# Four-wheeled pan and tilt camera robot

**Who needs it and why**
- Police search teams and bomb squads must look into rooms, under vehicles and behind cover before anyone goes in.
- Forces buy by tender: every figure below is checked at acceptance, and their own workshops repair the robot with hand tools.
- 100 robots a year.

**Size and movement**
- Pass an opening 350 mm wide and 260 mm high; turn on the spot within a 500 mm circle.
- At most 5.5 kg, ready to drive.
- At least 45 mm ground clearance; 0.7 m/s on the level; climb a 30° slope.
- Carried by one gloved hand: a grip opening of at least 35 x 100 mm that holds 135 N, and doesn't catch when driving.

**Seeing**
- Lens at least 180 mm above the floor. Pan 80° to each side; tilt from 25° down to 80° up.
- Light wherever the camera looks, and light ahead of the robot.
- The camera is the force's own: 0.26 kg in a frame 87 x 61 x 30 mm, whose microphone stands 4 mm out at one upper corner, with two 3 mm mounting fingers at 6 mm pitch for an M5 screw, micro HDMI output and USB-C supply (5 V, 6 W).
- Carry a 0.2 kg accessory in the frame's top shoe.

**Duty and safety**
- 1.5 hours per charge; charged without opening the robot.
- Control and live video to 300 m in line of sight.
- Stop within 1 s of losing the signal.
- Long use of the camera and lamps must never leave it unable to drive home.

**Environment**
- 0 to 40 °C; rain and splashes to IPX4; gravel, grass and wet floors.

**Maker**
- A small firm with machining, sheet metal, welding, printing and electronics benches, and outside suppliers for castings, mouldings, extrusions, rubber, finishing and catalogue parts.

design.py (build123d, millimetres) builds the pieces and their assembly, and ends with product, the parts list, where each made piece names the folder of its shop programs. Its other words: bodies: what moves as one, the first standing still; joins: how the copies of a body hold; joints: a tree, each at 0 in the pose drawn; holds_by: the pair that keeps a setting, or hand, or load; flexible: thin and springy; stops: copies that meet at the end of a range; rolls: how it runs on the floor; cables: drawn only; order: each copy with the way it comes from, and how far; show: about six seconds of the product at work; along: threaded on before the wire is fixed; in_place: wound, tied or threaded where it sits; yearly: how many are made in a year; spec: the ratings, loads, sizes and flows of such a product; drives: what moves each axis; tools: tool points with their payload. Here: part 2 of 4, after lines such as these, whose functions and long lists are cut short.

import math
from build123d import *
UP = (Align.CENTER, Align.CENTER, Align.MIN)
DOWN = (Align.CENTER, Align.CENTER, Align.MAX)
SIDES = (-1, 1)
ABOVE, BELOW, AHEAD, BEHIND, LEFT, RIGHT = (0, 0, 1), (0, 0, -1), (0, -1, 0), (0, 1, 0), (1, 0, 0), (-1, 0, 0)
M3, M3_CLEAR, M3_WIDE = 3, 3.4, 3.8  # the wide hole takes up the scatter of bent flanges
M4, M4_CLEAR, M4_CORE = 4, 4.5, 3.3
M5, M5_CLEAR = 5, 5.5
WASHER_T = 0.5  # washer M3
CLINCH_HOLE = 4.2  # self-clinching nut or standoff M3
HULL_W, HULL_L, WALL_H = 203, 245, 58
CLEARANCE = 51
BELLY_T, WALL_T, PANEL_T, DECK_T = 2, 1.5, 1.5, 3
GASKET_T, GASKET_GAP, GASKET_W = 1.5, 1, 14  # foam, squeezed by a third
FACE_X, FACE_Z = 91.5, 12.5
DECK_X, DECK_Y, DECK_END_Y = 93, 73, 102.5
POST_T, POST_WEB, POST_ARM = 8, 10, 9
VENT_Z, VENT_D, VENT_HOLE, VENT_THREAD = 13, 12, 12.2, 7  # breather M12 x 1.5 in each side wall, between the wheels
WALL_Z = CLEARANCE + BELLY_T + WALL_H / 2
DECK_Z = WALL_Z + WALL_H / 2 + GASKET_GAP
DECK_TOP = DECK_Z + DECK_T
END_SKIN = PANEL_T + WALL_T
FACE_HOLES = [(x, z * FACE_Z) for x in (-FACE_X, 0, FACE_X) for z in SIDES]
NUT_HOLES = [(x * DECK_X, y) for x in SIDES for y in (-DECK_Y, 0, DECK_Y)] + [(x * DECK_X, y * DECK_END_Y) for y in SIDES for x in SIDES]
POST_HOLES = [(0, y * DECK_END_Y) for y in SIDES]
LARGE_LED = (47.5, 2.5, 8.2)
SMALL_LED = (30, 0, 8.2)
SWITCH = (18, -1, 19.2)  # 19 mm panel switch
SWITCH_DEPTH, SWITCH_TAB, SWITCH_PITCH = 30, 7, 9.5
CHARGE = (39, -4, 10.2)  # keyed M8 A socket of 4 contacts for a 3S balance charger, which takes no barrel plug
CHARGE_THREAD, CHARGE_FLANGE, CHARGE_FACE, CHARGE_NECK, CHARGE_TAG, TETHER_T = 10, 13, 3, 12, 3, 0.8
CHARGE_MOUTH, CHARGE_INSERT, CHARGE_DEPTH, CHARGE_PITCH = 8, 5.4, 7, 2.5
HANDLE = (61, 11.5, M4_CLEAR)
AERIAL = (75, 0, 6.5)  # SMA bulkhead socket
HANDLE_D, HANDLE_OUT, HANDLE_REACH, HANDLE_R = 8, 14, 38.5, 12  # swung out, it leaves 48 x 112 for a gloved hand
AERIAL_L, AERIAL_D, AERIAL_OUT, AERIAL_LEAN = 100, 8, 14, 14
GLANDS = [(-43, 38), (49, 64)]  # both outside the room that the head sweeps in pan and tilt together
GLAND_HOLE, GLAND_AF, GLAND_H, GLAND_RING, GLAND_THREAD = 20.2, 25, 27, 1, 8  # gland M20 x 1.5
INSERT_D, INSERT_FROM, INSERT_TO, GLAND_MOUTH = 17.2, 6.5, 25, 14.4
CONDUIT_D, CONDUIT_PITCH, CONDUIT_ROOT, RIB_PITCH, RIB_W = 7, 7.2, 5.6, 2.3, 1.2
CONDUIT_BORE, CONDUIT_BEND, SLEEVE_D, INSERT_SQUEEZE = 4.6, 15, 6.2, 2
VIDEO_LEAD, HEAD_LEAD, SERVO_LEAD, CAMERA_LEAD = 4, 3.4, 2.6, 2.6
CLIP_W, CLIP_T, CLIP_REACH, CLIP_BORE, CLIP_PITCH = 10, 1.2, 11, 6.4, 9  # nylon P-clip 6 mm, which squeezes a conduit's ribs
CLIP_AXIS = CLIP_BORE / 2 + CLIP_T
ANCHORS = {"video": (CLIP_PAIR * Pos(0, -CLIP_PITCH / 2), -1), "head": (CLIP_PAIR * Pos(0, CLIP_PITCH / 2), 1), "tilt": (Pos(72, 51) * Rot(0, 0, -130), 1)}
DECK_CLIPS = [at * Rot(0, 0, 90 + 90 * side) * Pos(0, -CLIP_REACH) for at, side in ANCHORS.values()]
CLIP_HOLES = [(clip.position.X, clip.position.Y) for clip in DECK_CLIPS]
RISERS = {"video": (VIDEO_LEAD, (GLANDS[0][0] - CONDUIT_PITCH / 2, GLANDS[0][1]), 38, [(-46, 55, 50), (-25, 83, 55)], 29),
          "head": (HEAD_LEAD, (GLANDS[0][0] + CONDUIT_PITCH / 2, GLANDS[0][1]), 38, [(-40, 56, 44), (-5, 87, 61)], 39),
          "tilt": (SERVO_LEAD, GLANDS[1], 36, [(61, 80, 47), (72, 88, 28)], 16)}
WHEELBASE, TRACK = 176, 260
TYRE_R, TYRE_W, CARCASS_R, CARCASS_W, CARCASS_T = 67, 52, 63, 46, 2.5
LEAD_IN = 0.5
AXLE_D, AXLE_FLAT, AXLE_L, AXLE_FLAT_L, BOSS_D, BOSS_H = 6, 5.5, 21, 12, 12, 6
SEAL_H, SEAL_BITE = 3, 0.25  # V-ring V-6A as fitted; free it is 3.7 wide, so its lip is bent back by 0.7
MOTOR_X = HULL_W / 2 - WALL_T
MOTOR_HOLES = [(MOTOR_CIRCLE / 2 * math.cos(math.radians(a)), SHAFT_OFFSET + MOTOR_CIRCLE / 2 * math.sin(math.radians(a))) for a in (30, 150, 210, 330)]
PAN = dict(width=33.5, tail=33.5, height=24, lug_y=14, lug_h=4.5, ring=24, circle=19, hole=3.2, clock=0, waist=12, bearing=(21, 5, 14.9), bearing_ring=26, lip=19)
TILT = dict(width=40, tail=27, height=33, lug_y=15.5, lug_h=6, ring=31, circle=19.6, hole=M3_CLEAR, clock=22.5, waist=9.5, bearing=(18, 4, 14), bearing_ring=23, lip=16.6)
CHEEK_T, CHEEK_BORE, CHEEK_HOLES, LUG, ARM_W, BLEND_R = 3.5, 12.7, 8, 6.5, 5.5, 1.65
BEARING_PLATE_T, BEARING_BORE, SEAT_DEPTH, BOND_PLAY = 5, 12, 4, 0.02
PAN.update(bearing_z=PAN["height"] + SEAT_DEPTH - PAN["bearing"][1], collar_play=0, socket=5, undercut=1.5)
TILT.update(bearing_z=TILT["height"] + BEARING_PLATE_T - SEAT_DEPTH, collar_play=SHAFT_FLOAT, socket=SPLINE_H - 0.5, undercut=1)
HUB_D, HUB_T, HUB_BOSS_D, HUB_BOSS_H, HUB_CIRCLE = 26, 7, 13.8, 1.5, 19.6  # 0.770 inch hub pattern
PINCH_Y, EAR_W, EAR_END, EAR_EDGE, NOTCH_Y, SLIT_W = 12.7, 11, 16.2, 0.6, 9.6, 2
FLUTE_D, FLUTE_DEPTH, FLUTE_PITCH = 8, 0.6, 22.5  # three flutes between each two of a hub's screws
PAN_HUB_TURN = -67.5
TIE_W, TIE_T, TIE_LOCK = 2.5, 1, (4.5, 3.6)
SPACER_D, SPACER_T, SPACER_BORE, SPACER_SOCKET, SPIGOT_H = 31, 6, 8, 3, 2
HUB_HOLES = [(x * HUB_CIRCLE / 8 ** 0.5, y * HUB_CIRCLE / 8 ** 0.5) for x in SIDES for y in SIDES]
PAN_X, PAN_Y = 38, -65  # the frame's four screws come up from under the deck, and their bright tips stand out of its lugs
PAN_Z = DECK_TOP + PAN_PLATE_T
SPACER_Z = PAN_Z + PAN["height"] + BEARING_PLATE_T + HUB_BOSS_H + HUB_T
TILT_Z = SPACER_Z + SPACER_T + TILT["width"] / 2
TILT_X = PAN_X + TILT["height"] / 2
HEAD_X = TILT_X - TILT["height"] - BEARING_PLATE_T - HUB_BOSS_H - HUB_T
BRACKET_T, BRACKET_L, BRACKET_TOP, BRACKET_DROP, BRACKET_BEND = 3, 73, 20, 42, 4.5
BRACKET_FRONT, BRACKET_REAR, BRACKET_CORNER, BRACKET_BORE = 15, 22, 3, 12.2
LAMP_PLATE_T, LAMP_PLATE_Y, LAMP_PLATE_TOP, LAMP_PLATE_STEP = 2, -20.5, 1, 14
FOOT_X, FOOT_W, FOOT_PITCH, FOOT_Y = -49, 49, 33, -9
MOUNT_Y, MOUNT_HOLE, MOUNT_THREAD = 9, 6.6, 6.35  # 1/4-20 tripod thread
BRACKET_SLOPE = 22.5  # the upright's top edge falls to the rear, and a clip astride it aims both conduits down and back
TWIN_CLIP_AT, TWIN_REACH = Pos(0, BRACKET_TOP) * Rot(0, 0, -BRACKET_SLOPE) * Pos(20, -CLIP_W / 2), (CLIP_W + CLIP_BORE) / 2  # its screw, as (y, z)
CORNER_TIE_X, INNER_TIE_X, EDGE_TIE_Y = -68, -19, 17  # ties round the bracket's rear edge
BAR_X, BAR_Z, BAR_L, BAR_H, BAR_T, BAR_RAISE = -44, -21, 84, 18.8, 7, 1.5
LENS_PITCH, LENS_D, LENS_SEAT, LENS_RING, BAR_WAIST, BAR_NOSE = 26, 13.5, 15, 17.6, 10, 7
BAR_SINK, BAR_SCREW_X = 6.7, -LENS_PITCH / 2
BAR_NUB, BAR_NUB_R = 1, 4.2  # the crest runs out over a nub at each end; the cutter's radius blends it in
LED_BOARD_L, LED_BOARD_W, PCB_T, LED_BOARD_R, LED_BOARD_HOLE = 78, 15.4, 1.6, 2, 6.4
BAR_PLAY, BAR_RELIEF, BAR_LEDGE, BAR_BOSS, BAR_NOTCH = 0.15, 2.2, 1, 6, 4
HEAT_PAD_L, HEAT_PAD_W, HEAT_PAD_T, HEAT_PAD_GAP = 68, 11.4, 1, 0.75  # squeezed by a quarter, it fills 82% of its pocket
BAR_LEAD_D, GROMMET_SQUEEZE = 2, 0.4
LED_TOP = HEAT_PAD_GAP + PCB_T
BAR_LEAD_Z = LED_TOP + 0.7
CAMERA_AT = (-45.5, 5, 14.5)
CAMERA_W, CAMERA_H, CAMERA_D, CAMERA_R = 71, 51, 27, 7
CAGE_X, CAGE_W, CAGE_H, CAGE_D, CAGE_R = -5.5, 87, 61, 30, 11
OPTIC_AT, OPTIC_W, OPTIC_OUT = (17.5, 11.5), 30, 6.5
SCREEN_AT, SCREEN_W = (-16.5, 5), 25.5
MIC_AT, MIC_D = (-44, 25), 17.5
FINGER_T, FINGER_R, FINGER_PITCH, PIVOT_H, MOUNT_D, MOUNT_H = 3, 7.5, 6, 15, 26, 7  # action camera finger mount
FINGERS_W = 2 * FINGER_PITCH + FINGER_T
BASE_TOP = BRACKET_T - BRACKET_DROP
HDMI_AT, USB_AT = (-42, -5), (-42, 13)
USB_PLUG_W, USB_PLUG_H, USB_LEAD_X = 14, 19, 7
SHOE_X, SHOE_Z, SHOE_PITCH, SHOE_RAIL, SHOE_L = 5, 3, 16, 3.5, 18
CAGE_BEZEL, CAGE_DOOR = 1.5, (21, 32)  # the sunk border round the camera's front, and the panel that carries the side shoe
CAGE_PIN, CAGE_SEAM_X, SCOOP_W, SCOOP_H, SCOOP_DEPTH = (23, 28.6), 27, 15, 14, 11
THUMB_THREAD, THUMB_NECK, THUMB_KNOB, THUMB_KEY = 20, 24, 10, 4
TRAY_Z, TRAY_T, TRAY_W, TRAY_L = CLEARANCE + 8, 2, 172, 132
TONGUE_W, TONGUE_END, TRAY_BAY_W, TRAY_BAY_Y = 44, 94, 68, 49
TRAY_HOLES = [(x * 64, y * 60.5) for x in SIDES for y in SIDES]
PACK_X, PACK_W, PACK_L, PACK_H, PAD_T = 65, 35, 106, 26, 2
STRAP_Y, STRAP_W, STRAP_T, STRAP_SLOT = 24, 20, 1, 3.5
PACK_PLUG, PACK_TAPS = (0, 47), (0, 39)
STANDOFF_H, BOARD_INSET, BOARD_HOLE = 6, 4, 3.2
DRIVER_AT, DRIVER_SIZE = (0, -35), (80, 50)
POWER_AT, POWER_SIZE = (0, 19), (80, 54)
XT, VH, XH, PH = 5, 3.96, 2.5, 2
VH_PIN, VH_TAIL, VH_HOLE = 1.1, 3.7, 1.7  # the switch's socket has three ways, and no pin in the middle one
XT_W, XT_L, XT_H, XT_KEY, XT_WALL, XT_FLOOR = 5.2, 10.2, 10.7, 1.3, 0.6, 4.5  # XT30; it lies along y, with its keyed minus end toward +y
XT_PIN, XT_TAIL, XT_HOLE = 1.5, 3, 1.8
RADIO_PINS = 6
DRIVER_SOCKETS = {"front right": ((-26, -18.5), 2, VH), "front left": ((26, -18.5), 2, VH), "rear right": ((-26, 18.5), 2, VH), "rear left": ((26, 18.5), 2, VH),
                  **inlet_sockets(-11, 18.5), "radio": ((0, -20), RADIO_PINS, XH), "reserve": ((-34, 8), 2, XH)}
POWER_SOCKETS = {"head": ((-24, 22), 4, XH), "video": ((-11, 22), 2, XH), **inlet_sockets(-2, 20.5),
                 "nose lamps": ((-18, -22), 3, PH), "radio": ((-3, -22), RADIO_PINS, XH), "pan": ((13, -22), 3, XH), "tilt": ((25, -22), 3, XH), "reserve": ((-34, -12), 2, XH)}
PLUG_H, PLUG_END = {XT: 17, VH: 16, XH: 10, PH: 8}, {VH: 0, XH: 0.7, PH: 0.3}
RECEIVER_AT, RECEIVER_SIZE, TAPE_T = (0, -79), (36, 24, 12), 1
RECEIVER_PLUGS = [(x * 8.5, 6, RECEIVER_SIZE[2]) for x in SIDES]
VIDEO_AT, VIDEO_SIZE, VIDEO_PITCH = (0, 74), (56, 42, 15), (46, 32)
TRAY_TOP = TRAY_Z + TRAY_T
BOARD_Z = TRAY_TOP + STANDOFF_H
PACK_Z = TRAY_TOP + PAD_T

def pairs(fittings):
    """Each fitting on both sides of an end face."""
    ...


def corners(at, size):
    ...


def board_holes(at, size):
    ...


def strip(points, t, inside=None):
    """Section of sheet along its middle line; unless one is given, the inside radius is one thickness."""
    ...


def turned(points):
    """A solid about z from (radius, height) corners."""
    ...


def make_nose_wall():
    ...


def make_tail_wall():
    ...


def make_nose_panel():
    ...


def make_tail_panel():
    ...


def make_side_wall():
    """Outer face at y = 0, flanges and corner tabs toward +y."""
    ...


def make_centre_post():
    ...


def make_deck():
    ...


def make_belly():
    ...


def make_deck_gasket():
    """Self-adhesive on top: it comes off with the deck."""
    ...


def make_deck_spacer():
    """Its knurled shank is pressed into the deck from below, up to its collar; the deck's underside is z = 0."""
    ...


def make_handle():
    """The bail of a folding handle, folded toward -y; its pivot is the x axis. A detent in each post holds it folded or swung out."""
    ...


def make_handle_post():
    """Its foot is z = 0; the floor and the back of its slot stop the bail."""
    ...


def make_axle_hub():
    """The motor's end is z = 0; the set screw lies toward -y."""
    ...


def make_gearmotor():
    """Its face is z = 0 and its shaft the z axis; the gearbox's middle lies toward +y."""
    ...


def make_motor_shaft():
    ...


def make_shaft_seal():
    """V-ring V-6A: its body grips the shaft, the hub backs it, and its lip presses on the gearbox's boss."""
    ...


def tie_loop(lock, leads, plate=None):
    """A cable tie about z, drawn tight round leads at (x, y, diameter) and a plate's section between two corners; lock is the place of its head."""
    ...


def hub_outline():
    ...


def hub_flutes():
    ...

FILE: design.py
def make_clamp_hub():
    """Its mounting face is z = 0; the boss on top bears on the tilt bearing's inner ring, or centres the pan's thrust washer; the pinch screw enters from -x."""
    with BuildPart() as hub:
        extrude(hub_outline(), amount=HUB_T)
        with Locations(*hub_flutes()):
            Hole(FLUTE_D / 2)
        Cylinder(HUB_BOSS_D / 2, HUB_T + HUB_BOSS_H, align=UP)
        Hole(BEARING_BORE / 2)
        with Locations((0, 0, HUB_T + HUB_BOSS_H)):
            Cone(BEARING_BORE / 2, BEARING_BORE / 2 + 0.3, 0.3, align=DOWN, mode=Mode.SUBTRACT)
        with Locations(*HUB_HOLES):
            Hole(M3 / 2)
        Box(SLIT_W, HUB_D, 3 * HUB_T, align=(Align.CENTER, Align.MAX, Align.CENTER), mode=Mode.SUBTRACT)
        with Locations(Plane((-EAR_W / 2, -PINCH_Y, HUB_T / 2), z_dir=(-1, 0, 0))):
            CounterBoreHole(M3 / 2, M3_CLEAR / 2, EAR_W / 2, EAR_W)
    return hub.part


def spacer_profile():
    spigot, top = CHEEK_BORE / 2 - 0.05, SPACER_T + SPIGOT_H
    return [(BEARING_BORE / 2 + 0.3, 0), (SPACER_D / 2 - 0.3, 0), (SPACER_D / 2, 0.3), (SPACER_D / 2, SPACER_T), (spigot, SPACER_T), (spigot, top - LEAD_IN),
            (spigot - LEAD_IN, top), (SPACER_BORE / 2, top), (SPACER_BORE / 2, SPACER_SOCKET), (BEARING_BORE / 2, SPACER_SOCKET), (BEARING_BORE / 2, 0.3)]


def make_hub_spacer():
    """The pan shaft centres it from below, and its spigot centres the tilt frame."""
    with BuildPart() as spacer:
        add(turned(spacer_profile()))
        with Locations(*HUB_HOLES):
            Hole(M3_CLEAR / 2)
    return spacer.part


# ---------------------------------------------------------------- head

FOOT_HOLES = [(FOOT_X + x * FOOT_PITCH / 2, FOOT_Y) for x in SIDES]
EDGE_TIE_HOLES = [(x, EDGE_TIE_Y - TIE_T / 2) for x in (CORNER_TIE_X, INNER_TIE_X)]
# where the leads lie along the bracket's rear edge, as (y, z)
VIDEO_RUN, CAMERA_RUN = (BRACKET_REAR + 2.2, BASE_TOP + 0.7), (BRACKET_REAR + 1.5, BASE_TOP + 4)
VIDEO_IN, HEAD_IN = [(BRACKET_REAR - VIDEO_LEAD / 2, BASE_TOP + z) for z in (VIDEO_LEAD / 2, VIDEO_LEAD + HEAD_LEAD / 2)]
SLOPE_END = BRACKET_TOP - BRACKET_REAR * math.tan(math.radians(BRACKET_SLOPE))
BAR_SCREWS = [(BAR_X + z * BAR_SCREW_X, BAR_Z + z * BAR_H / 2) for z in SIDES]


def make_camera_bracket():
    mid = BRACKET_T / 2
    with BuildPart() as bracket:
        with BuildSketch(Plane.XZ.offset(BRACKET_FRONT)):
            add(strip([(-mid, BRACKET_TOP), (-mid, mid - BRACKET_DROP), (-BRACKET_L, mid - BRACKET_DROP)], BRACKET_T, BRACKET_BEND))
        extrude(amount=BRACKET_FRONT + BRACKET_REAR, dir=(0, 1, 0))
        with BuildSketch(Plane.YZ):
            Polygon((0, BRACKET_TOP), (BRACKET_REAR, SLOPE_END), (BRACKET_REAR, BRACKET_TOP), align=None)
        extrude(amount=-BRACKET_T, mode=Mode.SUBTRACT)
        fillet(bracket.edges().filter_by(Axis.X).filter_by_position(Axis.Z, 0, BRACKET_TOP + 1) + bracket.edges().filter_by(Axis.Z).group_by(Axis.X)[0], BRACKET_CORNER)
        with BuildSketch(Plane.YZ):
            Circle(BRACKET_BORE / 2)
            with Locations(*HUB_HOLES, TWIN_CLIP_AT):
                Circle(M3_CLEAR / 2)
        extrude(amount=-BRACKET_T, mode=Mode.SUBTRACT)
        with Locations(*FOOT_HOLES):
            Hole(M4_CLEAR / 2)
        with Locations((FOOT_X, MOUNT_Y)):
            Hole(MOUNT_HOLE / 2)
        with Locations(*EDGE_TIE_HOLES):
            Hole(M3_CLEAR / 2)
    return bracket.part


def edge_tie(lock, under, *leads):
    """Through the camera bracket's base and what lies under it, and round their rear edge; x and y are the head's y and z."""
    return tie_loop(lock, leads, ((EDGE_TIE_Y, -BRACKET_DROP - under), (BRACKET_REAR, BASE_TOP)))


def make_corner_tie():
    return edge_tie(Location((CAMERA_RUN[0], CAMERA_RUN[1] + CAMERA_LEAD / 2), 90), LAMP_PLATE_T, (*VIDEO_RUN, VIDEO_LEAD), (*CAMERA_RUN, CAMERA_LEAD))


def make_inner_tie():
    return edge_tie(Location(((EDGE_TIE_Y + BRACKET_REAR) / 2, -BRACKET_DROP), -90), 0, (*VIDEO_IN, VIDEO_LEAD), (*HEAD_IN, HEAD_LEAD))


def lamp_face():
    """The upright of the lamp bracket above its bend, as (x, z)."""
    left, right, bend = BAR_X - BAR_L / 2 + 1, BAR_X + BAR_L / 2, LAMP_PLATE_T - BRACKET_DROP
    step = BAR_Z + BAR_H - 1
    with BuildSketch() as face:
        Polygon((FOOT_X - FOOT_W / 2, bend), (FOOT_X + FOOT_W / 2, bend), (FOOT_X + FOOT_W / 2, bend + 1), (right, bend + 1), (right, LAMP_PLATE_TOP),
                (left + LAMP_PLATE_STEP + 3, LAMP_PLATE_TOP), (left + LAMP_PLATE_STEP - 1, step), (left, step), (left, bend + 1), (FOOT_X - FOOT_W / 2, bend + 1), align=None)
        fillet(face.vertices().group_by(Axis.X)[0] + face.vertices().group_by(Axis.X)[-1], BRACKET_CORNER)
        with Locations(*BAR_SCREWS):
            Circle(CLINCH_HOLE / 2, mode=Mode.SUBTRACT)
    return face.sketch


def make_lamp_bracket():
    y, z = LAMP_PLATE_Y + LAMP_PLATE_T / 2, -BRACKET_DROP - LAMP_PLATE_T / 2
    with BuildPart() as bracket:
        with BuildSketch(Plane.YZ.offset(FOOT_X)):
            add(strip([(y, z + 2 * LAMP_PLATE_T), (y, z), (BRACKET_REAR, z)], LAMP_PLATE_T))
        extrude(amount=FOOT_W / 2, both=True)
        fillet(bracket.edges().filter_by(Axis.Z).group_by(Axis.Y)[-1], BRACKET_CORNER)
        with Locations(*FOOT_HOLES):
            Hole(M4_CLEAR / 2, 2 * BRACKET_DROP)
        with Locations((FOOT_X, MOUNT_Y)):
            Hole(MOUNT_HOLE / 2, 2 * BRACKET_DROP)
        with Locations(EDGE_TIE_HOLES[0]):
            Hole(M3_CLEAR / 2, 2 * BRACKET_DROP)
        with BuildSketch(Plane.XZ.offset(-LAMP_PLATE_Y)):
            add(lamp_face())
        extrude(amount=LAMP_PLATE_T, dir=(0, 1, 0))
    return bracket.part


def bar_outline():
    end, flank = BAR_L / 2 - BAR_NUB, BAR_NOSE / 2 + math.sqrt(BAR_NUB_R ** 2 - (BAR_NUB_R - BAR_NUB) ** 2)
    with BuildSketch() as outline:
        RectangleRounded(2 * end, BAR_H, 1)
        Rectangle(BAR_L, 2 * flank)
        with GridLocations(2 * (end + BAR_NUB_R), 2 * flank, 2, 2):
            Circle(BAR_NUB_R, mode=Mode.SUBTRACT)
    return outline.sketch


def bar_crest():
    """The raised face of a light bar: three rings joined by waists, tapering to both ends."""
    r, half = LENS_RING / 2, LENS_PITCH / 2
    hollow = (half ** 2 + BAR_WAIST ** 2 / 4 - r ** 2) / (2 * r - BAR_WAIST)
    angle = math.atan2(BAR_WAIST / 2 + hollow, half)
    dx, dy = r * math.cos(angle), r * math.sin(angle)
    taper = math.radians(70)
    tip = (LENS_PITCH + r * math.cos(taper), r * math.sin(taper))
    with BuildSketch() as crest:
        with BuildLine():
            for y in SIDES:
                ThreePointArc((-dx, y * dy), (0, y * r), (dx, y * dy))
                for x in SIDES:
                    ThreePointArc((x * dx, y * dy), (x * half, y * BAR_WAIST / 2), (x * (LENS_PITCH - dx), y * dy))
                    ThreePointArc((x * (LENS_PITCH - dx), y * dy), (x * LENS_PITCH, y * r), (x * tip[0], y * tip[1]))
                    Line((x * tip[0], y * tip[1]), (x * BAR_L / 2, y * BAR_NOSE / 2))
                Line((y * BAR_L / 2, -BAR_NOSE / 2), (y * BAR_L / 2, BAR_NOSE / 2))
        make_face()
    return crest.sketch


def bar_pocket():
    """The screw's boss stands through the board onto the bracket."""
    with BuildSketch() as pocket:
        RectangleRounded(LED_BOARD_L + 2 * BAR_PLAY, LED_BOARD_W + 2 * BAR_PLAY, LED_BOARD_R)
        with Locations((BAR_SCREW_X, 0)):
            Circle(BAR_BOSS / 2, mode=Mode.SUBTRACT)
    return pocket.sketch


def bar_relief():
    """Room over the board's copper and parts."""
    with BuildSketch() as relief:
        RectangleRounded(LED_BOARD_L - 2 * BAR_LEDGE, LED_BOARD_W - 2 * BAR_LEDGE, LED_BOARD_R)
        with Locations((BAR_SCREW_X, 0)):
            Circle(BAR_BOSS / 2, mode=Mode.SUBTRACT)
    return relief.sketch


def make_light_bar():
    """Its back is z = 0."""
    with BuildPart() as bar:
        extrude(bar_outline(), amount=BAR_T)
        extrude(bar_crest(), amount=BAR_T + BAR_RAISE, dir=(0, 0, 1))
        extrude(bar_pocket(), amount=LED_TOP, mode=Mode.SUBTRACT)
        extrude(bar_relief(), amount=LED_TOP + BAR_RELIEF, mode=Mode.SUBTRACT)
        with Locations((-LED_BOARD_L / 2, 0)):  # way for the lead
            Box(BAR_L - LED_BOARD_L + 4, BAR_NOTCH, LED_TOP + BAR_RELIEF, align=UP, mode=Mode.SUBTRACT)
        with GridLocations(LENS_PITCH, 0, 3, 1):
            Cylinder(LENS_SEAT / 2, BAR_T, align=UP, mode=Mode.SUBTRACT)
            Hole(LENS_D / 2)
        with Locations((BAR_SCREW_X, 0, BAR_T + BAR_RAISE)):
            CounterSinkHole(M3_CLEAR / 2, BAR_SINK / 2, counter_sink_angle=90)
    return bar.part


def make_led_board():
    with BuildPart() as board:
        with BuildSketch():
            RectangleRounded(LED_BOARD_L, LED_BOARD_W, LED_BOARD_R)
            with Locations((BAR_SCREW_X, 0)):
                Circle(LED_BOARD_HOLE / 2, mode=Mode.SUBTRACT)
        extrude(amount=PCB_T)
    return board.part


def make_heat_pad():
    """Squeezed behind the LED board, it leads the heat into the lamp bracket; it has room to spread, so the bar's rim and boss seat on the bracket."""
    with BuildPart() as pad:
        with BuildSketch():
            RectangleRounded(HEAT_PAD_L, HEAT_PAD_W, LED_BOARD_R)
            with Locations((BAR_SCREW_X, 0)):
                Circle(BAR_BOSS / 2, mode=Mode.SUBTRACT)
        extrude(amount=HEAT_PAD_T)
    return pad.part


def make_lead_grommet():
    """Bedded in sealant, it fills the notch in a light bar's end and grips the lead."""
    wall = (BAR_L - LED_BOARD_L) / 2 - BAR_PLAY
    with BuildPart() as grommet:
        Box(wall, BAR_NOTCH + GROMMET_SQUEEZE, LED_TOP + BAR_RELIEF, align=(Align.MIN, Align.CENTER, Align.MIN))
        with Locations(Plane.YZ * Pos(0, BAR_LEAD_Z)):
            Hole(BAR_LEAD_D / 2)
    return grommet.part


def make_lens():
    """A collimator that stands on the board over its LED; the housing holds its flange."""
    r, top, h = LENS_D / 2 - 0.1, BAR_T + BAR_RAISE - LED_TOP, BAR_T - LED_TOP
    return turned([(3, 0), (4, 0), (r, h - 1.2), (LENS_SEAT / 2 - 0.1, h - 1.2), (LENS_SEAT / 2 - 0.1, h), (r, h), (r, top), (r - 1.2, top),
                   (1.8, top - 1), (0, top - 1), (0, 2.6), (3, 2.6)])


def camera_front(out=0.0):
    return Plane.XZ.offset(CAMERA_D / 2 + out)


def make_camera():
    with BuildPart() as camera:
        with BuildSketch(Plane.XZ):
            RectangleRounded(CAMERA_W, CAMERA_H, CAMERA_R)
        extrude(amount=CAMERA_D / 2, both=True)
        with BuildSketch(camera_front()):  # front glass, and the cooling ribs under the lens
            with Locations((SCREEN_AT[0], -0.5)):
                RectangleRounded(SCREEN_W + 5, 44, 3)
            with Locations((OPTIC_AT[0] - 1, -14)), GridLocations(3, 0, 9, 1):
                Rectangle(1.2, 17)
        extrude(amount=-0.6, mode=Mode.SUBTRACT)
        with BuildSketch(camera_front()):  # lens cover
            with Locations(OPTIC_AT):
                RectangleRounded(OPTIC_W, OPTIC_W, 7)
        extrude(amount=OPTIC_OUT)
        chamfer(camera.faces().sort_by(Axis.Y)[0].edges(), 0.8)
        for size, depth in ((OPTIC_W - 5, 0.8), (OPTIC_W - 9, 2.5)):
            with BuildSketch(camera_front(OPTIC_OUT)):
                with Locations(OPTIC_AT):
                    RectangleRounded(size, size, size / 5.5)
            extrude(amount=-depth, mode=Mode.SUBTRACT)
        with BuildSketch(Plane.XZ.offset(-CAMERA_D / 2)):  # rear screen
            RectangleRounded(CAMERA_W - 9, CAMERA_H - 9, 3)
        extrude(amount=0.5, mode=Mode.SUBTRACT)
    return camera.part


def make_camera_lens():
    return turned([(0, 0), (8, 0), (8, 1.8), (6.8, 1.8), (5.5, 0.8), (4.2, 0.8), (4.2, 1.5), (3.3, 1.5), (3, 1), (1.6, 1.7), (0, 1.9)])


def make_camera_screen():
    with BuildPart() as screen:
        with BuildSketch():
            RectangleRounded(SCREEN_W, SCREEN_W, 1.5)
        extrude(amount=0.5)
    return screen.part


def finger(reach):
    """A finger of the mount about its screw, running up by reach."""
    with BuildSketch() as outline:
        Circle(FINGER_R)
        Rectangle(2 * FINGER_R, reach, align=(Align.CENTER, Align.MIN))
        Circle(M5_CLEAR / 2, mode=Mode.SUBTRACT)
    return outline.sketch


def make_camera_cage():
    """The camera's media frame, in the camera's coordinates: microphone, two shoes, buttons, video and supply sockets and two fingers."""
    left, top = CAGE_X - CAGE_W / 2, CAGE_H / 2
    pivot = Vector(FOOT_X, MOUNT_Y, BASE_TOP + PIVOT_H) - Vector(CAMERA_AT)
    with BuildPart() as cage:
        with BuildSketch(Plane.XZ):
            with Locations((CAGE_X, 0)):
                RectangleRounded(CAGE_W, CAGE_H, CAGE_R)
        extrude(amount=CAGE_D / 2, both=True)
        fillet(cage.faces().filter_by(Axis.Y).edges(), 2)
        with BuildSketch(Plane.XZ.offset(CAGE_D / 2)):
            RectangleRounded(CAMERA_W + 2 * CAGE_BEZEL, CAMERA_H + 2 * CAGE_BEZEL, CAMERA_R + CAGE_BEZEL)
        extrude(amount=-0.6, mode=Mode.SUBTRACT)
        with BuildSketch(Plane.YZ.offset(left)):
            with Locations((2, 1)):
                RectangleRounded(*CAGE_DOOR, 2)
                RectangleRounded(CAGE_DOOR[0] - 1, CAGE_DOOR[1] - 1, 1.5, mode=Mode.SUBTRACT)
        extrude(amount=0.5, mode=Mode.SUBTRACT)
        with Locations(Plane.XZ.offset(1) * Pos(MIC_AT)):
            add(turned([(0, -CAGE_D / 2 - 1.5), (MIC_D / 2 - 1.5, -CAGE_D / 2 - 1.5), (MIC_D / 2, -CAGE_D / 2), (MIC_D / 2, CAGE_D / 2), (MIC_D / 2 - 0.6, CAGE_D / 2 + 1.3),
                        (MIC_D / 2 - 1.8, CAGE_D / 2 + 2), (0, CAGE_D / 2 + 2)]))
            with Locations((0, 0, CAGE_D / 2 + 2)):
                Cylinder(MIC_D / 2 - 2.2, 1, align=DOWN, mode=Mode.SUBTRACT)
            with PolarLocations(MIC_D / 2, 4, 110, 136):  # sound slots
                Box(2.4, 2, CAGE_D - 9, mode=Mode.SUBTRACT)
        for shoe in (Plane((left, 2, SHOE_Z), x_dir=ABOVE, z_dir=RIGHT), Plane((SHOE_X, 3, top))):  # side and top shoe: two lipped rails and a dimple
            with Locations(shoe):
                with GridLocations(SHOE_PITCH, 0, 2, 1):
                    Box(SHOE_RAIL, SHOE_L, 3.2)
                Box(SHOE_PITCH + 1, SHOE_L, 1.6, mode=Mode.SUBTRACT)
                with Locations((0, -4)):
                    Hole(2, 1.4)
        with BuildSketch(Plane.YZ.offset(left)):  # finger scoop over the thumb screw
            with Locations((pivot.Y - 2, -top)):
                SlotOverall(2 * SCOOP_H, SCOOP_W, rotation=90)
        extrude(amount=SCOOP_DEPTH, mode=Mode.SUBTRACT)
        with BuildSketch(Plane.XZ.offset(CAGE_D / 2)):  # pin hole and seam over the lens
            with Locations(CAGE_PIN):
                Circle(0.8)
            with Locations((CAGE_SEAM_X, top)):
                Rectangle(0.5, 8)
        extrude(amount=-3, mode=Mode.SUBTRACT)
        with Locations((CAGE_X + CAGE_W / 2, 0, 0)):  # mode button
            Box(2, 12, 14)
        with Locations((24, 0, top - 1)):  # shutter button
            Cylinder(5, 1.8, align=UP)
        with BuildSketch(Plane.XZ):
            RectangleRounded(CAMERA_W, CAMERA_H, CAMERA_R)
        extrude(amount=CAMERA_D / 2, both=True, mode=Mode.SUBTRACT)
        with BuildSketch(Plane.XZ):
            RectangleRounded(CAMERA_W - 2.5, CAMERA_H - 2.5, CAMERA_R - 1)
        extrude(amount=CAGE_D, both=True, mode=Mode.SUBTRACT)
        with BuildSketch(camera_front()):
            with Locations(OPTIC_AT):
                RectangleRounded(OPTIC_W + 0.6, OPTIC_W + 0.6, 7.3)
        extrude(amount=OPTIC_OUT, mode=Mode.SUBTRACT)
        with Locations((HDMI_AT[0], CAGE_D / 2, HDMI_AT[1])):  # micro HDMI socket
            Box(2.8, 10, 6.4, mode=Mode.SUBTRACT)
        with BuildSketch(Plane.XZ.offset(-CAGE_D / 2)):  # USB-C socket
            with Locations(USB_AT):
                SlotOverall(8.3, 2.5, rotation=90)
        extrude(amount=6.4, mode=Mode.SUBTRACT)
        for side in SIDES:
            with BuildSketch(Plane.YZ.offset(pivot.X + side * FINGER_PITCH / 2)):
                with Locations((pivot.Y, pivot.Z)):
                    add(finger(-pivot.Z - top + 2))
            extrude(amount=FINGER_T / 2, both=True)
    return cage.part


def make_microphone_grille():
    return turned([(0, 0), (MIC_D / 2 - 2.6, 0), (MIC_D / 2 - 2.6, 0.7), (MIC_D / 2 - 4, 1.2), (0, 1.4)])


def make_hdmi_plug():
    """Angled: it enters toward -y, and its lead leaves downward."""
    with BuildPart() as plug:
        with Locations((0, 4, -3)):
            Box(9, 8, 18)
        fillet(plug.edges().filter_by(Axis.Z), 2)
        Box(2.84, 9.6, 6.44)
    return plug.part


def make_usb_plug():
    """USB-C, angled: it enters toward -y, and its lead leaves downward, beside the HDMI plug."""
    with BuildPart() as plug:
        with Locations((USB_LEAD_X + 2.5, 0.6, -2)):
            Box(USB_PLUG_W, 8, USB_PLUG_H, align=(Align.MAX, Align.MIN, Align.CENTER))
        fillet(plug.edges().filter_by(Axis.Y), 2)
        with BuildSketch(Plane.XZ.offset(-1)):
            SlotOverall(8.34, 2.54, rotation=90)
        extrude(amount=7.2)
    return plug.part


def make_camera_mount():
    with BuildPart() as mount:
        add(turned([(0, 0), (MOUNT_D / 2, 0), (MOUNT_D / 2, 3), (11, MOUNT_H), (0, MOUNT_H)]))
        for k in (-1, 0, 1):
            with BuildSketch(Plane.YZ.offset(k * FINGER_PITCH)):
                with Locations(Location((0, PIVOT_H), 180)):
                    add(finger(PIVOT_H - MOUNT_H + 0.5))
            extrude(amount=FINGER_T / 2, both=True)
        with BuildSketch(Plane.YZ.offset(FINGERS_W / 2)):  # pocket that keeps the dome nut from turning
            with Locations((0, PIVOT_H)):
                Circle(6)
                RegularPolygon(4.05, 6, major_radius=False, rotation=30, mode=Mode.SUBTRACT)
        extrude(amount=3)
        Cylinder(MOUNT_THREAD / 2, MOUNT_H - 0.2, align=UP, mode=Mode.SUBTRACT)
    return mount.part


def make_thumb_screw():
    """Its knob stands under the cage's scoop, and takes a hexagon key as well."""
    end = THUMB_NECK + THUMB_KNOB
    with BuildPart() as screw:
        add(turned([(0, -THUMB_THREAD), (M5 / 2 - 0.5, -THUMB_THREAD), (M5 / 2, 0.5 - THUMB_THREAD), (M5 / 2, 0), (5, 0), (4.5, THUMB_NECK - 6), (6, THUMB_NECK), (0, THUMB_NECK)]))
        with BuildSketch(Plane.XY.offset(THUMB_NECK)):
            Circle(7.8)
            with PolarLocations(12, 4, 45):
                Circle(6, mode=Mode.SUBTRACT)
        extrude(amount=THUMB_KNOB)
        with Locations((0, 0, end)):
            Hole(3.8, 1.5)
        add(hexagon(THUMB_KEY, end - 5, end), mode=Mode.SUBTRACT)
    return screw.part


def make_cable_clip():
    """A nylon P-clip, screwed shut round a conduit along x; its screw is the z axis."""
    with BuildPart() as clip:
        with BuildSketch(Plane.YZ):
            with Locations((CLIP_REACH, CLIP_AXIS)):
                Circle(CLIP_AXIS)
            with Locations((-CLIP_W / 2, 0)):
                Rectangle(CLIP_REACH + CLIP_W / 2, 2 * CLIP_T, align=Align.MIN)
            with Locations((CLIP_REACH, CLIP_AXIS)):
                Circle(CLIP_BORE / 2, mode=Mode.SUBTRACT)
        extrude(amount=CLIP_W / 2, both=True)
        fillet(clip.edges().filter_by(Axis.Z).group_by(Axis.Y)[0], 0.49 * CLIP_W)
        Hole(M3_CLEAR / 2)
    return clip.part


def make_twin_clip():
    """A nylon P-clip astride a plate's edge, screwed shut round two conduits along x, one over the other; its screw is the z axis."""
    with BuildPart() as clip:
        with BuildSketch(Plane.YZ):
            for wall, mode in ((CLIP_T, Mode.ADD), (0, Mode.SUBTRACT)):
                with Locations((TWIN_REACH + CLIP_BORE / 2, 0)):
                    SlotCenterToCenter(CLIP_BORE, CLIP_BORE + 2 * wall, mode=mode)
                with Locations((-CLIP_W / 2, 0)):
                    Rectangle(TWIN_REACH + CLIP_W / 2, BRACKET_T + 2 * wall, align=(Align.MIN, Align.CENTER), mode=mode)
        extrude(amount=CLIP_W / 2, both=True)
        fillet(clip.edges().filter_by(Axis.Z).group_by(Axis.Y)[0], 0.49 * CLIP_W)
        Hole(M3_CLEAR / 2)
    return clip.part


# ---------------------------------------------------------------- fittings: the panel's outer face is z = 0

def make_large_bezel():
    return turned([(2.55, -10), (4, -10), (4, 0), (6.2, 0), (6.2, 2), (5.6, 5), (4.4, 5), (2.55, 1)])


def make_small_bezel():
    return turned([(2.55, -10), (4, -10), (4, 0), (5, 0), (5, 0.8), (3.4, 3), (2.55, 3)])


def make_nose_led():
    with BuildPart() as led:
        with Locations((0, 0, 1.5)):
            Sphere(2.5)
            Cylinder(2.55, 11, align=DOWN)
        with Locations((0, 0, -9.5)), GridLocations(0, 2.54, 1, 2):
            Box(0.5, 0.5, 3.5, align=DOWN)
    return led.part


def make_switch():
    with BuildPart() as switch:
        add(turned([(0, -SWITCH_DEPTH), (8.5, -SWITCH_DEPTH), (8.5, -16), (9.5, -16), (9.5, 0), (11, 0), (11, 1.2), (10.2, 2), (7.35, 2), (7.35, -3), (0, -3)]))
        with Locations((0, 0, -SWITCH_DEPTH)), GridLocations(SWITCH_PITCH, 0, 2, 1):
            Box(0.8, 4.8, SWITCH_TAB, align=DOWN)
    return switch.part


def make_switch_button():
    return turned([(0, -3), (7.25, -3), (7.25, 2), (6.95, 2.3), (0, 2.3)])


def make_charge_socket():
    """Its flange lies on the ring of its cap, and its contacts lie sunk in the insert."""
    face, r, mouth, insert = TETHER_T + CHARGE_FACE, CHARGE_THREAD / 2, CHARGE_MOUTH / 2, CHARGE_INSERT / 2
    back = TETHER_T - CHARGE_NECK
    with BuildPart() as socket:
        add(turned([(0, back), (r, back), (r, TETHER_T), (CHARGE_FLANGE / 2, TETHER_T), (CHARGE_FLANGE / 2, face), (mouth, face), (mouth, face - CHARGE_DEPTH),
                    (insert, face - CHARGE_DEPTH), (insert, face - 0.5), (0, face - 0.5)]))
        with Locations((0, insert, face)):  # keyway
            Box(0.9, 0.7, CHARGE_DEPTH, align=DOWN, mode=Mode.SUBTRACT)
        with GridLocations(CHARGE_PITCH, CHARGE_PITCH, 2, 2):
            with Locations((0, 0, face)):
                Hole(0.5, CHARGE_DEPTH)
            with Locations((0, 0, back)):
                Cylinder(0.7, CHARGE_TAG, align=DOWN)
    return socket.part


def make_charge_cap():
    """A rubber bung on a tether, whose ring seals the socket's flange."""
    face, r, mouth, insert = TETHER_T + CHARGE_FACE, CHARGE_FLANGE / 2, CHARGE_MOUTH / 2 + 0.15, CHARGE_INSERT / 2 + 0.1
    with BuildPart() as cap:
        add(turned([(0, face), (insert, face), (insert, face - 2.5), (mouth, face - 2.5), (mouth, face), (r + 0.5, face), (r + 0.5, face + 1.5), (r, face + 2), (0, face + 2)]))
        add(make_washer(CHARGE_THREAD, CHARGE_FLANGE + 1, TETHER_T))
        with BuildSketch(Plane.YZ):
            add(strip([(-r, TETHER_T / 2), (-r - 4, TETHER_T / 2), (-r - 4, face + TETHER_T / 2), (-r, face + TETHER_T / 2)], TETHER_T))
        extrude(amount=2, both=True)
    return cap.part


def make_vent():
    """A membrane lets the hull breathe, and lifts if a pack gives off gas; it isn't drawn apart from the body."""
    with BuildPart() as vent:
        add(turned([(3.5, -VENT_THREAD), (VENT_D / 2, -VENT_THREAD), (VENT_D / 2, 0), (7.5, 0), (7.5, 5), (6.5, 6), (0, 6), (0, 2), (3.5, 2)]))
        add(hexagon(16, 0, 2.5) - Cylinder(VENT_D / 2, 6))
        with Locations((0, 0, 3.7)), PolarLocations(7, 6):
            Box(3, 4, 1.2, mode=Mode.SUBTRACT)
    return vent.part


def make_aerial_socket():
    with BuildPart() as socket:
        add(turned([(0, -END_SKIN), (3.175, -END_SKIN), (3.175, 8), (0, 8)]))
        with BuildSketch(Plane.XY.offset(-END_SKIN)):
            RegularPolygon(4, 6, major_radius=False)
        extrude(amount=-2)
        with Locations((0, 0, -END_SKIN - 2)):
            Box(5, 5, 5, align=DOWN)
    return socket.part


def make_aerial():
    """Its coupling nut is the z axis, and its whip stands along +y from the knuckle."""
    r = AERIAL_D / 2
    with BuildPart() as aerial:
        add(turned([(3.175, 3), (5, 3), (5, AERIAL_OUT + 4), (4, AERIAL_OUT + 5), (0, AERIAL_OUT + 5), (0, 8), (3.175, 8)]))
        with Locations(Plane((0, 0, AERIAL_OUT), z_dir=(0, 1, 0))):
            add(turned([(0, 0), (r + 0.6, 0), (r + 0.6, 22), (r, 28), (r - 0.4, AERIAL_L - 13), (r - 0.7, AERIAL_L - 12.5), (r - 0.4, AERIAL_L - 12), (r - 0.4, AERIAL_L - 3),
                        (r - 1.2, AERIAL_L - 1), (r - 2.5, AERIAL_L), (0, AERIAL_L)]))
    return aerial.part


def hexagon(af, low, high):
    with BuildPart() as prism:
        with BuildSketch(Plane.XY.offset(low)):
            RegularPolygon(af / 2, 6, major_radius=False)
        extrude(amount=high - low)
    return prism.part


def insert_profile():
    return [(0, INSERT_FROM), (INSERT_D / 2, INSERT_FROM), (INSERT_D / 2, 19), (GLAND_MOUTH / 2, INSERT_TO), (0, INSERT_TO)]


def make_gland():
    """Body and dome nut as one; the deck is z = 0."""
    corner = GLAND_AF / 2 / math.cos(math.radians(30))
    with BuildPart() as gland:
        add(turned([(6.9, -GLAND_THREAD), (9.3, -GLAND_THREAD), (10, 0.7 - GLAND_THREAD), (10, 8), (12, 8), (12, 20),
                    (11.2, 23.4), (9.6, 25.8), (7.8, GLAND_H), (GLAND_MOUTH / 2, GLAND_H), (GLAND_MOUTH / 2, INSERT_FROM), (6.9, INSERT_FROM)]))
        for low, high in ((GLAND_RING, 6), (8, 18)):  # hexagons with turned corners
            add(hexagon(GLAND_AF, low, high) & turned([(9, low), (corner, low), (corner, high - 1.3), (GLAND_AF / 2 - 0.3, high), (9, high)]))
        add(turned(insert_profile()), mode=Mode.SUBTRACT)
    return gland.part


def gland_insert(*places):
    """The gland's seal, as far as the dome nut closes it; its holes share that squeeze, and grip the conduits' sleeves."""
    # it is slit to each hole, so that the leads go in with their plugs on
    with BuildPart() as insert:
        add(turned(insert_profile()))
        with Locations(*[(x, 0, INSERT_TO) for x in places]):
            Hole((SLEEVE_D - INSERT_SQUEEZE / len(places)) / 2)
    return insert.part


def make_twin_insert():
    return gland_insert(-CONDUIT_PITCH / 2, CONDUIT_PITCH / 2)


def make_single_insert():
    return gland_insert(0)


def clip_line(name, along):
    """A point on a conduit's axis through its clip; the deck is z = 0."""
    return tuple((ANCHORS[name][0] * Pos(along, 0, CLIP_AXIS)).position)


def riser_corners(name):
    """A conduit's way from its gland's mouth through its clip; the deck is z = 0."""
    _, foot, knee, further, behind = RISERS[name]
    return [(*foot, INSERT_TO), (*foot, knee), *further, clip_line(name, -behind), clip_line(name, CLIP_W / 2)]

def make_conduit(name):
    """The length of a ribbed conduit that stands still. Glue-lined shrink tube seals its foot onto the lead, and the gland grips that sleeve."""
    d, foot = RISERS[name][:2]
    with BuildPart() as conduit:
        with BuildLine() as way:
            FilletPolyline(*riser_corners(name), radius=CONDUIT_BEND)
        path = way.wire()
        with BuildSketch(Plane((*foot, INSERT_TO))):
            Circle(CONDUIT_ROOT / 2)
            Circle(CONDUIT_BORE / 2, mode=Mode.SUBTRACT)
        sweep(path=path)
        first = GLAND_H - INSERT_TO + RIB_W
        places = [(first + k * RIB_PITCH) / path.length for k in range(int((path.length - first - RIB_W / 2) / RIB_PITCH) + 1)]
        with Locations(*[Plane(path @ t, z_dir=path % t) * Pos(0, 0, -RIB_W / 2) for t in places]):
            add(make_washer((CONDUIT_ROOT + CONDUIT_BORE) / 2, CONDUIT_D, RIB_W))
        with Locations((*foot, INSERT_FROM)):
            add(make_washer(d, SLEEVE_D, INSERT_TO - INSERT_FROM))
    return conduit.part


# ---------------------------------------------------------------- inside

def make_tray():
    x, y = TRAY_W / 2, TRAY_L / 2
    side = [(TONGUE_W / 2, -TONGUE_END), (TONGUE_W / 2, -y), (x, -y), (x, y), (TRAY_BAY_W / 2, y), (TRAY_BAY_W / 2, TRAY_BAY_Y)]
    with BuildPart() as tray:
        with BuildSketch() as outline:
            Polygon(*side, *[(-a, b) for a, b in side[::-1]], align=None)
            for place in corners((0, 0), (2 * (PACK_X - PACK_W / 2 - STRAP_SLOT / 2), 2 * STRAP_Y)):
                with Locations(place):
                    SlotCenterToCenter(STRAP_W + 1, STRAP_SLOT, rotation=90, mode=Mode.SUBTRACT)
            fillet(outline.face().outer_wire().vertices(), 4)
            with Locations(*corners((0, 0), (2 * (PACK_X + PACK_W / 2 + 4), 2 * STRAP_Y))):
                RectangleRounded(8, STRAP_W + 5, 2, mode=Mode.SUBTRACT)
            with Locations(*TRAY_HOLES, *board_holes(DRIVER_AT, DRIVER_SIZE), *board_holes(POWER_AT, POWER_SIZE)):
                Circle(M3_CLEAR / 2, mode=Mode.SUBTRACT)
        extrude(amount=TRAY_T)
    return tray.part


def circuit_board(size, sockets):
    with BuildPart() as board:
        with BuildSketch():
            RectangleRounded(*size, 2)
            with Locations(*board_holes((0, 0), size)):
                Circle(BOARD_HOLE / 2, mode=Mode.SUBTRACT)
            for place, pins, pitch in sockets.values():
                if pitch == VH:
                    with Locations(place), GridLocations((pins - 1) * VH, 0, 2, 1):
                        Circle(VH_HOLE / 2, mode=Mode.SUBTRACT)
            with Locations(sockets["supply"][0]), GridLocations(0, XT, 1, 2):
                Circle(XT_HOLE / 2, mode=Mode.SUBTRACT)
        extrude(amount=PCB_T)
    return board.part


def make_driver_board():
    return circuit_board(DRIVER_SIZE, DRIVER_SOCKETS)


def make_power_board():
    return circuit_board(POWER_SIZE, POWER_SOCKETS)


def plug_body(pins, pitch, low, high):
    """A plug's housing with the rib that keys it."""
    with BuildPart() as plug:
        with Locations((0, 0, low)):
            Box(pins * pitch + PLUG_END[pitch], 1.5 * pitch, high - low, align=UP)
            with Locations((0, -0.75 * pitch)):
                Box(pitch / 2, 1.2, high - low, align=UP)
    return plug.part


def make_socket(pins, pitch):
    with BuildPart() as socket:
        Box(pins * pitch + PLUG_END[pitch] + 1.6, 1.5 * pitch + 2, 0.65 * PLUG_H[pitch], align=UP)
        add(plug_body(pins, pitch, 2, PLUG_H[pitch]), mode=Mode.SUBTRACT)
        if pitch == VH:
            with GridLocations((pins - 1) * VH, 0, 2, 1):
                Box(VH_PIN, VH_PIN, VH_TAIL, align=DOWN)
    return socket.part


def make_plug(pins, pitch):
    return plug_body(pins, pitch, 2, PLUG_H[pitch])


def supply_outline(inset=0.0):
    """An XT30's housing; two cut corners key it."""
    with BuildSketch() as outline:
        Rectangle(XT_W - 2 * inset, XT_L - 2 * inset)
        chamfer(outline.vertices().group_by(Axis.Y)[-1], XT_KEY)
    return outline.sketch


def make_supply_socket():
    with BuildPart() as socket:
        extrude(supply_outline(), amount=XT_H)
        with BuildSketch(Plane.XY.offset(XT_FLOOR)):
            add(supply_outline(XT_WALL))
        extrude(amount=XT_H, mode=Mode.SUBTRACT)
        with GridLocations(0, XT, 1, 2):
            Cylinder(XT_PIN / 2, XT_TAIL, align=DOWN)
    return socket.part


def make_supply_plug():
    with BuildPart() as plug:
        for inset, low in ((XT_WALL, XT_FLOOR), (0, XT_H)):
            with BuildSketch(Plane.XY.offset(low)):
                add(supply_outline(inset))
            extrude(amount=PLUG_H[XT] - low)
    return plug.part


def make_pack():
    """Its socket lies behind its protection board, for both charge and discharge; a lead beside it brings out the two taps between its cells."""
    with BuildPart() as pack:
        Box(PACK_W, PACK_L, PACK_H, align=UP)
        fillet(pack.edges().filter_by(Axis.Y), 2)
        with Locations((*PACK_PLUG, PACK_H)):
            add(plug_body(2, VH, -6, 1), mode=Mode.SUBTRACT)
    return pack.part


def make_pack_plug():
    return plug_body(2, VH, -6, 5)


def make_pack_pad():
    with BuildPart() as pad:
        with BuildSketch():
            RectangleRounded(PACK_W - 1, PACK_L - 4, 3)
        extrude(amount=PAD_T)
    return pad.part


def make_strap():
    """Round pack, pad and tray."""
    high = TRAY_T + PAD_T + PACK_H
    with BuildPart() as strap:
        with BuildSketch(Plane.XZ):
            with Locations((0, high / 2)):
                RectangleRounded(PACK_W + 2 * STRAP_T, high + 2 * STRAP_T, STRAP_T)
                Rectangle(PACK_W, high, mode=Mode.SUBTRACT)
        extrude(amount=STRAP_W / 2, both=True)
    return strap.part


def make_receiver():
    with BuildPart() as receiver:
        Box(*RECEIVER_SIZE, align=UP)
        fillet(receiver.edges().filter_by(Axis.Z), 2)
        with Locations(*RECEIVER_PLUGS):
            add(plug_body(RADIO_PINS, XH, -5, 1), mode=Mode.SUBTRACT)
    return receiver.part


def make_receiver_plug():
    return plug_body(RADIO_PINS, XH, -5, 3)


def make_receiver_tape():
    with BuildPart() as tape:
        with BuildSketch():
            RectangleRounded(RECEIVER_SIZE[0] - 2, RECEIVER_SIZE[1] - 2, 2)
        extrude(amount=TAPE_T)
    return tape.part


def make_video_transmitter():
    with BuildPart() as case:
        Box(*VIDEO_SIZE, align=UP)
        fillet(case.edges().filter_by(Axis.Z), 3)
        with Locations((0, 0, VIDEO_SIZE[2])), GridLocations(4, 0, 7, 1):  # fins
            Box(2, VIDEO_SIZE[1], 5, mode=Mode.SUBTRACT)
        with Locations(*corners((0, 0), VIDEO_PITCH)):
            Cylinder(M3 / 2, 8, align=UP, mode=Mode.SUBTRACT)
    return case.part


# ---------------------------------------------------------------- standard fasteners

def make_screw(kind, d, length):
    """ISO 7380 button, ISO 4762 cap, ISO 10642 countersunk or ISO 4026 set screw, with its hexagon socket."""
    r, tip = d / 2, 0.12 * d
    shank = [(0, -length), (r - tip, -length), (r, tip - length)]
    with BuildPart() as screw:
        if kind == "button":
            rim, top, key = 0.95 * d, 0.55 * d, 0.63 * d
            with BuildSketch(Plane.XZ):
                with BuildLine():
                    Polyline((0.4 * d, top), (0, top), *shank, (r, 0), (rim, 0), (rim, 0.15 * top))
                    ThreePointArc((rim, 0.15 * top), (0.72 * d, 0.68 * top), (0.4 * d, top))
                make_face()
            revolve(axis=Axis.Z)
        elif kind == "cap":
            rim, top, key = 0.75 * d + 0.5, d, 0.83 * d
            add(turned(shank + [(r, 0), (rim, 0), (rim, 0.9 * d), (rim - 0.08 * d, top), (0, top)]))
        elif kind == "countersunk":
            top, key = 0, 0.63 * d
            add(turned(shank + [(r, -0.615 * d), (1.115 * d, 0), (0, 0)]))
        else:
            top, key = 0, d / 2
            add(turned(shank + [(r, 0), (0, 0)]))
        add(hexagon(key, top - 0.38 * d, top), mode=Mode.SUBTRACT)
    return screw.part


def make_nut(d, af, height, dome=False, collar=0.0):
    """A hexagon nut, with a dome or with the collar of a nylon insert."""
    with BuildPart() as nut:
        add(hexagon(af, 0, height))
        with Locations((0, 0, height)):
            if dome or collar:
                Cylinder(0.475 * af, collar or 2.2, align=UP)
            if dome:
                with Locations((0, 0, 2.2)):
                    Sphere(0.475 * af, arc_size1=0, align=UP)
        Cylinder(d / 2, height + collar + 3.5 * dome, align=UP, mode=Mode.SUBTRACT)
    return nut.part


def make_washer(bore, d, t):
    return turned([(bore / 2, 0), (d / 2, 0), (d / 2, t), (bore / 2, t)])


def make_clinch_nut():
    return turned([(M3 / 2, -0.9), (CLINCH_HOLE / 2, -0.9), (CLINCH_HOLE / 2, 0), (3.15, 0), (3.15, 1.5), (M3 / 2, 1.5)])


def make_tray_standoff():
    return make_washer(M3, CLINCH_HOLE, TRAY_Z - CLEARANCE)


def make_board_standoff():
    with BuildPart() as standoff:
        add(hexagon(5.5, 0, STANDOFF_H))
        Cylinder(M3 / 2, 6, align=DOWN)
        with Locations((0, 0, STANDOFF_H)):
            Hole(M3 / 2, STANDOFF_H - 1.2)
    return standoff.part


# ---------------------------------------------------------------- places

OVER = Rot(180, 0, 0)
ENDS = [Rot(0, 0, turn) * Pos(0, -HULL_L / 2, WALL_Z) for turn in (0, 180)]  # nose, tail
FLANKS = [Rot(0, 0, turn) * Pos(0, -HULL_W / 2, WALL_Z) for turn in (-90, 90)]  # right, left
NOSE, TAIL = [end * Pos(0, -PANEL_T, 0) * Rot(90, 0, 0) for end in ENDS]
WHEELS = {"front right": (-1, -1), "rear right": (-1, 1), "front left": (1, -1), "rear left": (1, 1)}
MOTORS = [Plane((x * MOTOR_X, y * WHEELBASE / 2, TYRE_R), x_dir=(0, x, 0), z_dir=(x, 0, 0)).location for x, y in WHEELS.values()]
RIMS = [motor * Pos(0, 0, TRACK / 2 - MOTOR_X) for motor in MOTORS]
HUBS = [motor * Pos(0, 0, BOSS_H + SEAL_H) for motor in MOTORS]
PAN_AT = Pos(PAN_X, PAN_Y, PAN_Z)
TILT_AT = Pos(TILT_X, PAN_Y, TILT_Z) * Rot(0, -90, 0)
FRAMES = [(PAN_AT, PAN), (TILT_AT, TILT)]
SPACER_AT = Pos(PAN_X, PAN_Y, SPACER_Z) * Rot(0, 0, PAN_HUB_TURN)
HEAD = Pos(HEAD_X, PAN_Y, TILT_Z)
CLAMPS = [SPACER_AT * Rot(0, 180, 0), HEAD * Plane((0, 0, 0), x_dir=(0, 1, 0), z_dir=(1, 0, 0)).location]
CAMERA = HEAD * Pos(CAMERA_AT)
BARS = [HEAD * Pos(BAR_X, LAMP_PLATE_Y, BAR_Z + z * BAR_H / 2) * Rot(90, 0, 90 - 90 * z) for z in (1, -1)]
MOUNT = HEAD * Pos(FOOT_X, MOUNT_Y, BASE_TOP)
TWIN_CLIP = HEAD * Plane.YZ.offset(-BRACKET_T / 2).location * TWIN_CLIP_AT
DECK = Pos(0, 0, DECK_TOP)
GLAND_PLACES = [DECK * Pos(x, y) for x, y in GLANDS]
VENTS = [flank * Pos(0, 0, VENT_Z) * Rot(90, 0, 0) for flank in FLANKS]
HANDLE_AT = TAIL * Pos(0, HANDLE[1], HANDLE_OUT)
PACKS = [Pos(x * PACK_X, 0, PACK_Z) for x in SIDES]
RECEIVER = Pos(*RECEIVER_AT, TRAY_TOP + TAPE_T)
SOCKETS = [(Pos(*at, BOARD_Z + PCB_T) * Pos(place), pins, pitch) for at, sockets in ((DRIVER_AT, DRIVER_SOCKETS), (POWER_AT, POWER_SOCKETS)) for place, pins, pitch in sockets.values()]
BOARD_POSTS = board_holes(DRIVER_AT, DRIVER_SIZE) + board_holes(POWER_AT, POWER_SIZE)


def cheek_places(at, frame):
    return [at * Plane((side * frame["width"] / 2, 0, frame["height"] / 2), x_dir=(0, 1, 0), z_dir=(-side, 0, 0)).location for side in SIDES]


def fitted(face, fitting, depth=0.0):
    """Both places of a fitting on an end face; with a depth, those of what is put on from inside."""
    return [face * Pos(x, z, -depth) * (OVER if depth else Location()) for x, z, _ in pairs([fitting])]


def sockets_of(pins, pitch):
    return [place for place, n, p in SOCKETS if (n, p) == (pins, pitch)]


def copies(piece, places):
    return [place * piece for place in places]


if __name__ == "__main__":
    button8, clinch, lock_nut = make_screw("button", M3, 8), make_clinch_nut(), make_nut(M4, 7, 3.2, collar=1.8)
    washer, small_lock_nut = make_washer(3.2, 7, WASHER_T), make_nut(M3, 5.5, 2.4, collar=1.6)
    flange = WALL_H / 2 - WALL_T
    assembly = Compound(children=[
        Pos(0, 0, CLEARANCE) * make_belly(),  # Belly-1
        Pos(0, 0, DECK_Z) * make_deck(),  # Deck-1
        Pos(0, 0, DECK_Z - GASKET_GAP) * make_deck_gasket(),  # Deck gasket-1
        *copies(make_side_wall(), FLANKS),  # Side wall
        ENDS[0] * make_nose_wall(),  # Nose wall-1
        ENDS[1] * make_tail_wall(),  # Tail wall-1
        NOSE * Pos(0, 0, -PANEL_T) * make_nose_panel(),  # Nose panel-1
        TAIL * Pos(0, 0, -PANEL_T) * make_tail_panel(),  # Tail panel-1
        *copies(make_centre_post(), [end * Plane((-POST_T / 2, WALL_T, 0), x_dir=(0, 1, 0), z_dir=(1, 0, 0)).location for end in ENDS]),  # Centre post
        *copies(clinch, [flank * Pos(y, HULL_W / 2 - DECK_X, z * flange) * Rot(90 + 90 * z, 0, 0) for flank in FLANKS for z in SIDES for y in (-DECK_Y, 0, DECK_Y)]),  # Flange nut
        *copies(clinch, [flank * Pos(x * (HULL_L / 2 - 2 * WALL_T), HULL_W / 2 - FACE_X, z * FACE_Z) * Rot(0, -90 * x, 0) for flank in FLANKS for x in SIDES for z in SIDES]),  # Tab nut
        *copies(clinch, [end * Pos(x * DECK_X, HULL_L / 2 - DECK_END_Y, z * flange) * Rot(90 + 90 * z, 0, 0) for end in ENDS for z in SIDES for x in SIDES]),  # End nut
        *copies(make_deck_spacer(), [Pos(x, y, DECK_Z) for x, y in NUT_HOLES + POST_HOLES]),  # Deck spacer
        *copies(button8, [Pos(x, y, DECK_TOP) for x, y in NUT_HOLES]),  # Deck screw
        *copies(make_screw("button", M3, 10), [Pos(x, y, DECK_TOP) for x, y in POST_HOLES]),  # Deck post screw
        *copies(make_screw("button", M3, 6), [Pos(x, y, CLEARANCE) * OVER for x, y in NUT_HOLES]),  # Belly screw
        *copies(button8, [Pos(x, y, CLEARANCE) * OVER for x, y in POST_HOLES]),  # Belly post screw
        *copies(button8, [face * Pos(x, z) for face in (NOSE, TAIL) for x, z in FACE_HOLES]),  # Panel screw
        *copies(make_large_bezel(), fitted(NOSE, LARGE_LED)),  # Large bezel
        *copies(make_small_bezel(), fitted(NOSE, SMALL_LED)),  # Small bezel
        *copies(make_nose_led(), fitted(NOSE, LARGE_LED)),  # Large LED
        *copies(make_nose_led(), fitted(NOSE, SMALL_LED)),  # Small LED
        *copies(make_nut(8, 10, 2.5), fitted(NOSE, LARGE_LED, END_SKIN) + fitted(NOSE, SMALL_LED, END_SKIN)),  # Bezel nut
        *copies(make_vent(), VENTS),  # Vent
        *copies(make_nut(VENT_D, 15, 3), [vent * Pos(0, 0, -WALL_T) * OVER for vent in VENTS]),  # Vent nut
        HANDLE_AT * make_handle(),  # Handle-1
        *copies(make_handle_post(), fitted(TAIL, HANDLE)),  # Handle post
        *copies(make_washer(4.3, 12, 1), fitted(TAIL, HANDLE, END_SKIN)),  # Handle washer
        *copies(make_screw("button", M4, 10), fitted(TAIL, HANDLE, END_SKIN + 1)),  # Handle screw
        *copies(make_switch(), fitted(TAIL, SWITCH)),  # Power switch
        *copies(make_switch_button(), fitted(TAIL, SWITCH)),  # Switch button
        *copies(make_nut(19, 22, 3), fitted(TAIL, SWITCH, END_SKIN)),  # Switch nut
        *copies(make_charge_socket(), fitted(TAIL, CHARGE)),  # Charge socket
        *copies(make_nut(CHARGE_THREAD, 12, 2.5), fitted(TAIL, CHARGE, END_SKIN)),  # Charge socket nut
        *copies(make_charge_cap(), fitted(TAIL, CHARGE)),  # Charge cap
        *copies(make_aerial_socket(), fitted(TAIL, AERIAL)),  # Antenna socket
        *copies(make_nut(6.35, 8, 2), fitted(TAIL, AERIAL)),  # Antenna nut
        *copies(make_aerial(), [place * Rot(0, 0, -side * AERIAL_LEAN) for place, side in zip(fitted(TAIL, AERIAL), SIDES)]),  # Antenna
        *copies(make_gland(), GLAND_PLACES),  # Gland
        *copies(make_washer(GLAND_HOLE, GLAND_AF, 1.2 * GLAND_RING), GLAND_PLACES),  # Gland ring
        GLAND_PLACES[0] * make_twin_insert(),  # Twin insert-1
        GLAND_PLACES[1] * make_single_insert(),  # Single insert-1
        *copies(make_nut(20, 26, 6), [Pos(x, y, DECK_Z) * OVER for x, y in GLANDS]),  # Gland nut
        DECK * make_conduit("video"),  # Video conduit-1
        DECK * make_conduit("head"),  # Head conduit-1
        DECK * make_conduit("tilt"),  # Tilt conduit-1
        *copies(make_cable_clip(), [DECK * clip for clip in DECK_CLIPS]),  # Cable clip
        *copies(clinch, [Pos(x, y, DECK_Z) * OVER for x, y in CLIP_HOLES]),  # Deck clip nut
        *copies(washer, [Pos(x, y, DECK_TOP + 2 * CLIP_T) for x, y in CLIP_HOLES]),  # Deck clip washer
        *copies(button8, [Pos(x, y, DECK_TOP + 2 * CLIP_T + WASHER_T) for x, y in CLIP_HOLES]),  # Deck clip screw
        *copies(make_gearmotor(), MOTORS),  # Gearmotor
        *copies(make_motor_shaft(), MOTORS),  # Motor shaft
        *copies(make_screw("button", M3, 4), [motor * Pos(x, y, WALL_T) for motor in MOTORS for x, y in MOTOR_HOLES]),  # Motor screw
        *copies(make_shaft_seal(), [motor * Pos(0, 0, BOSS_H) for motor in MOTORS]),  # Shaft seal
        *copies(make_axle_hub(), HUBS),  # Axle hub
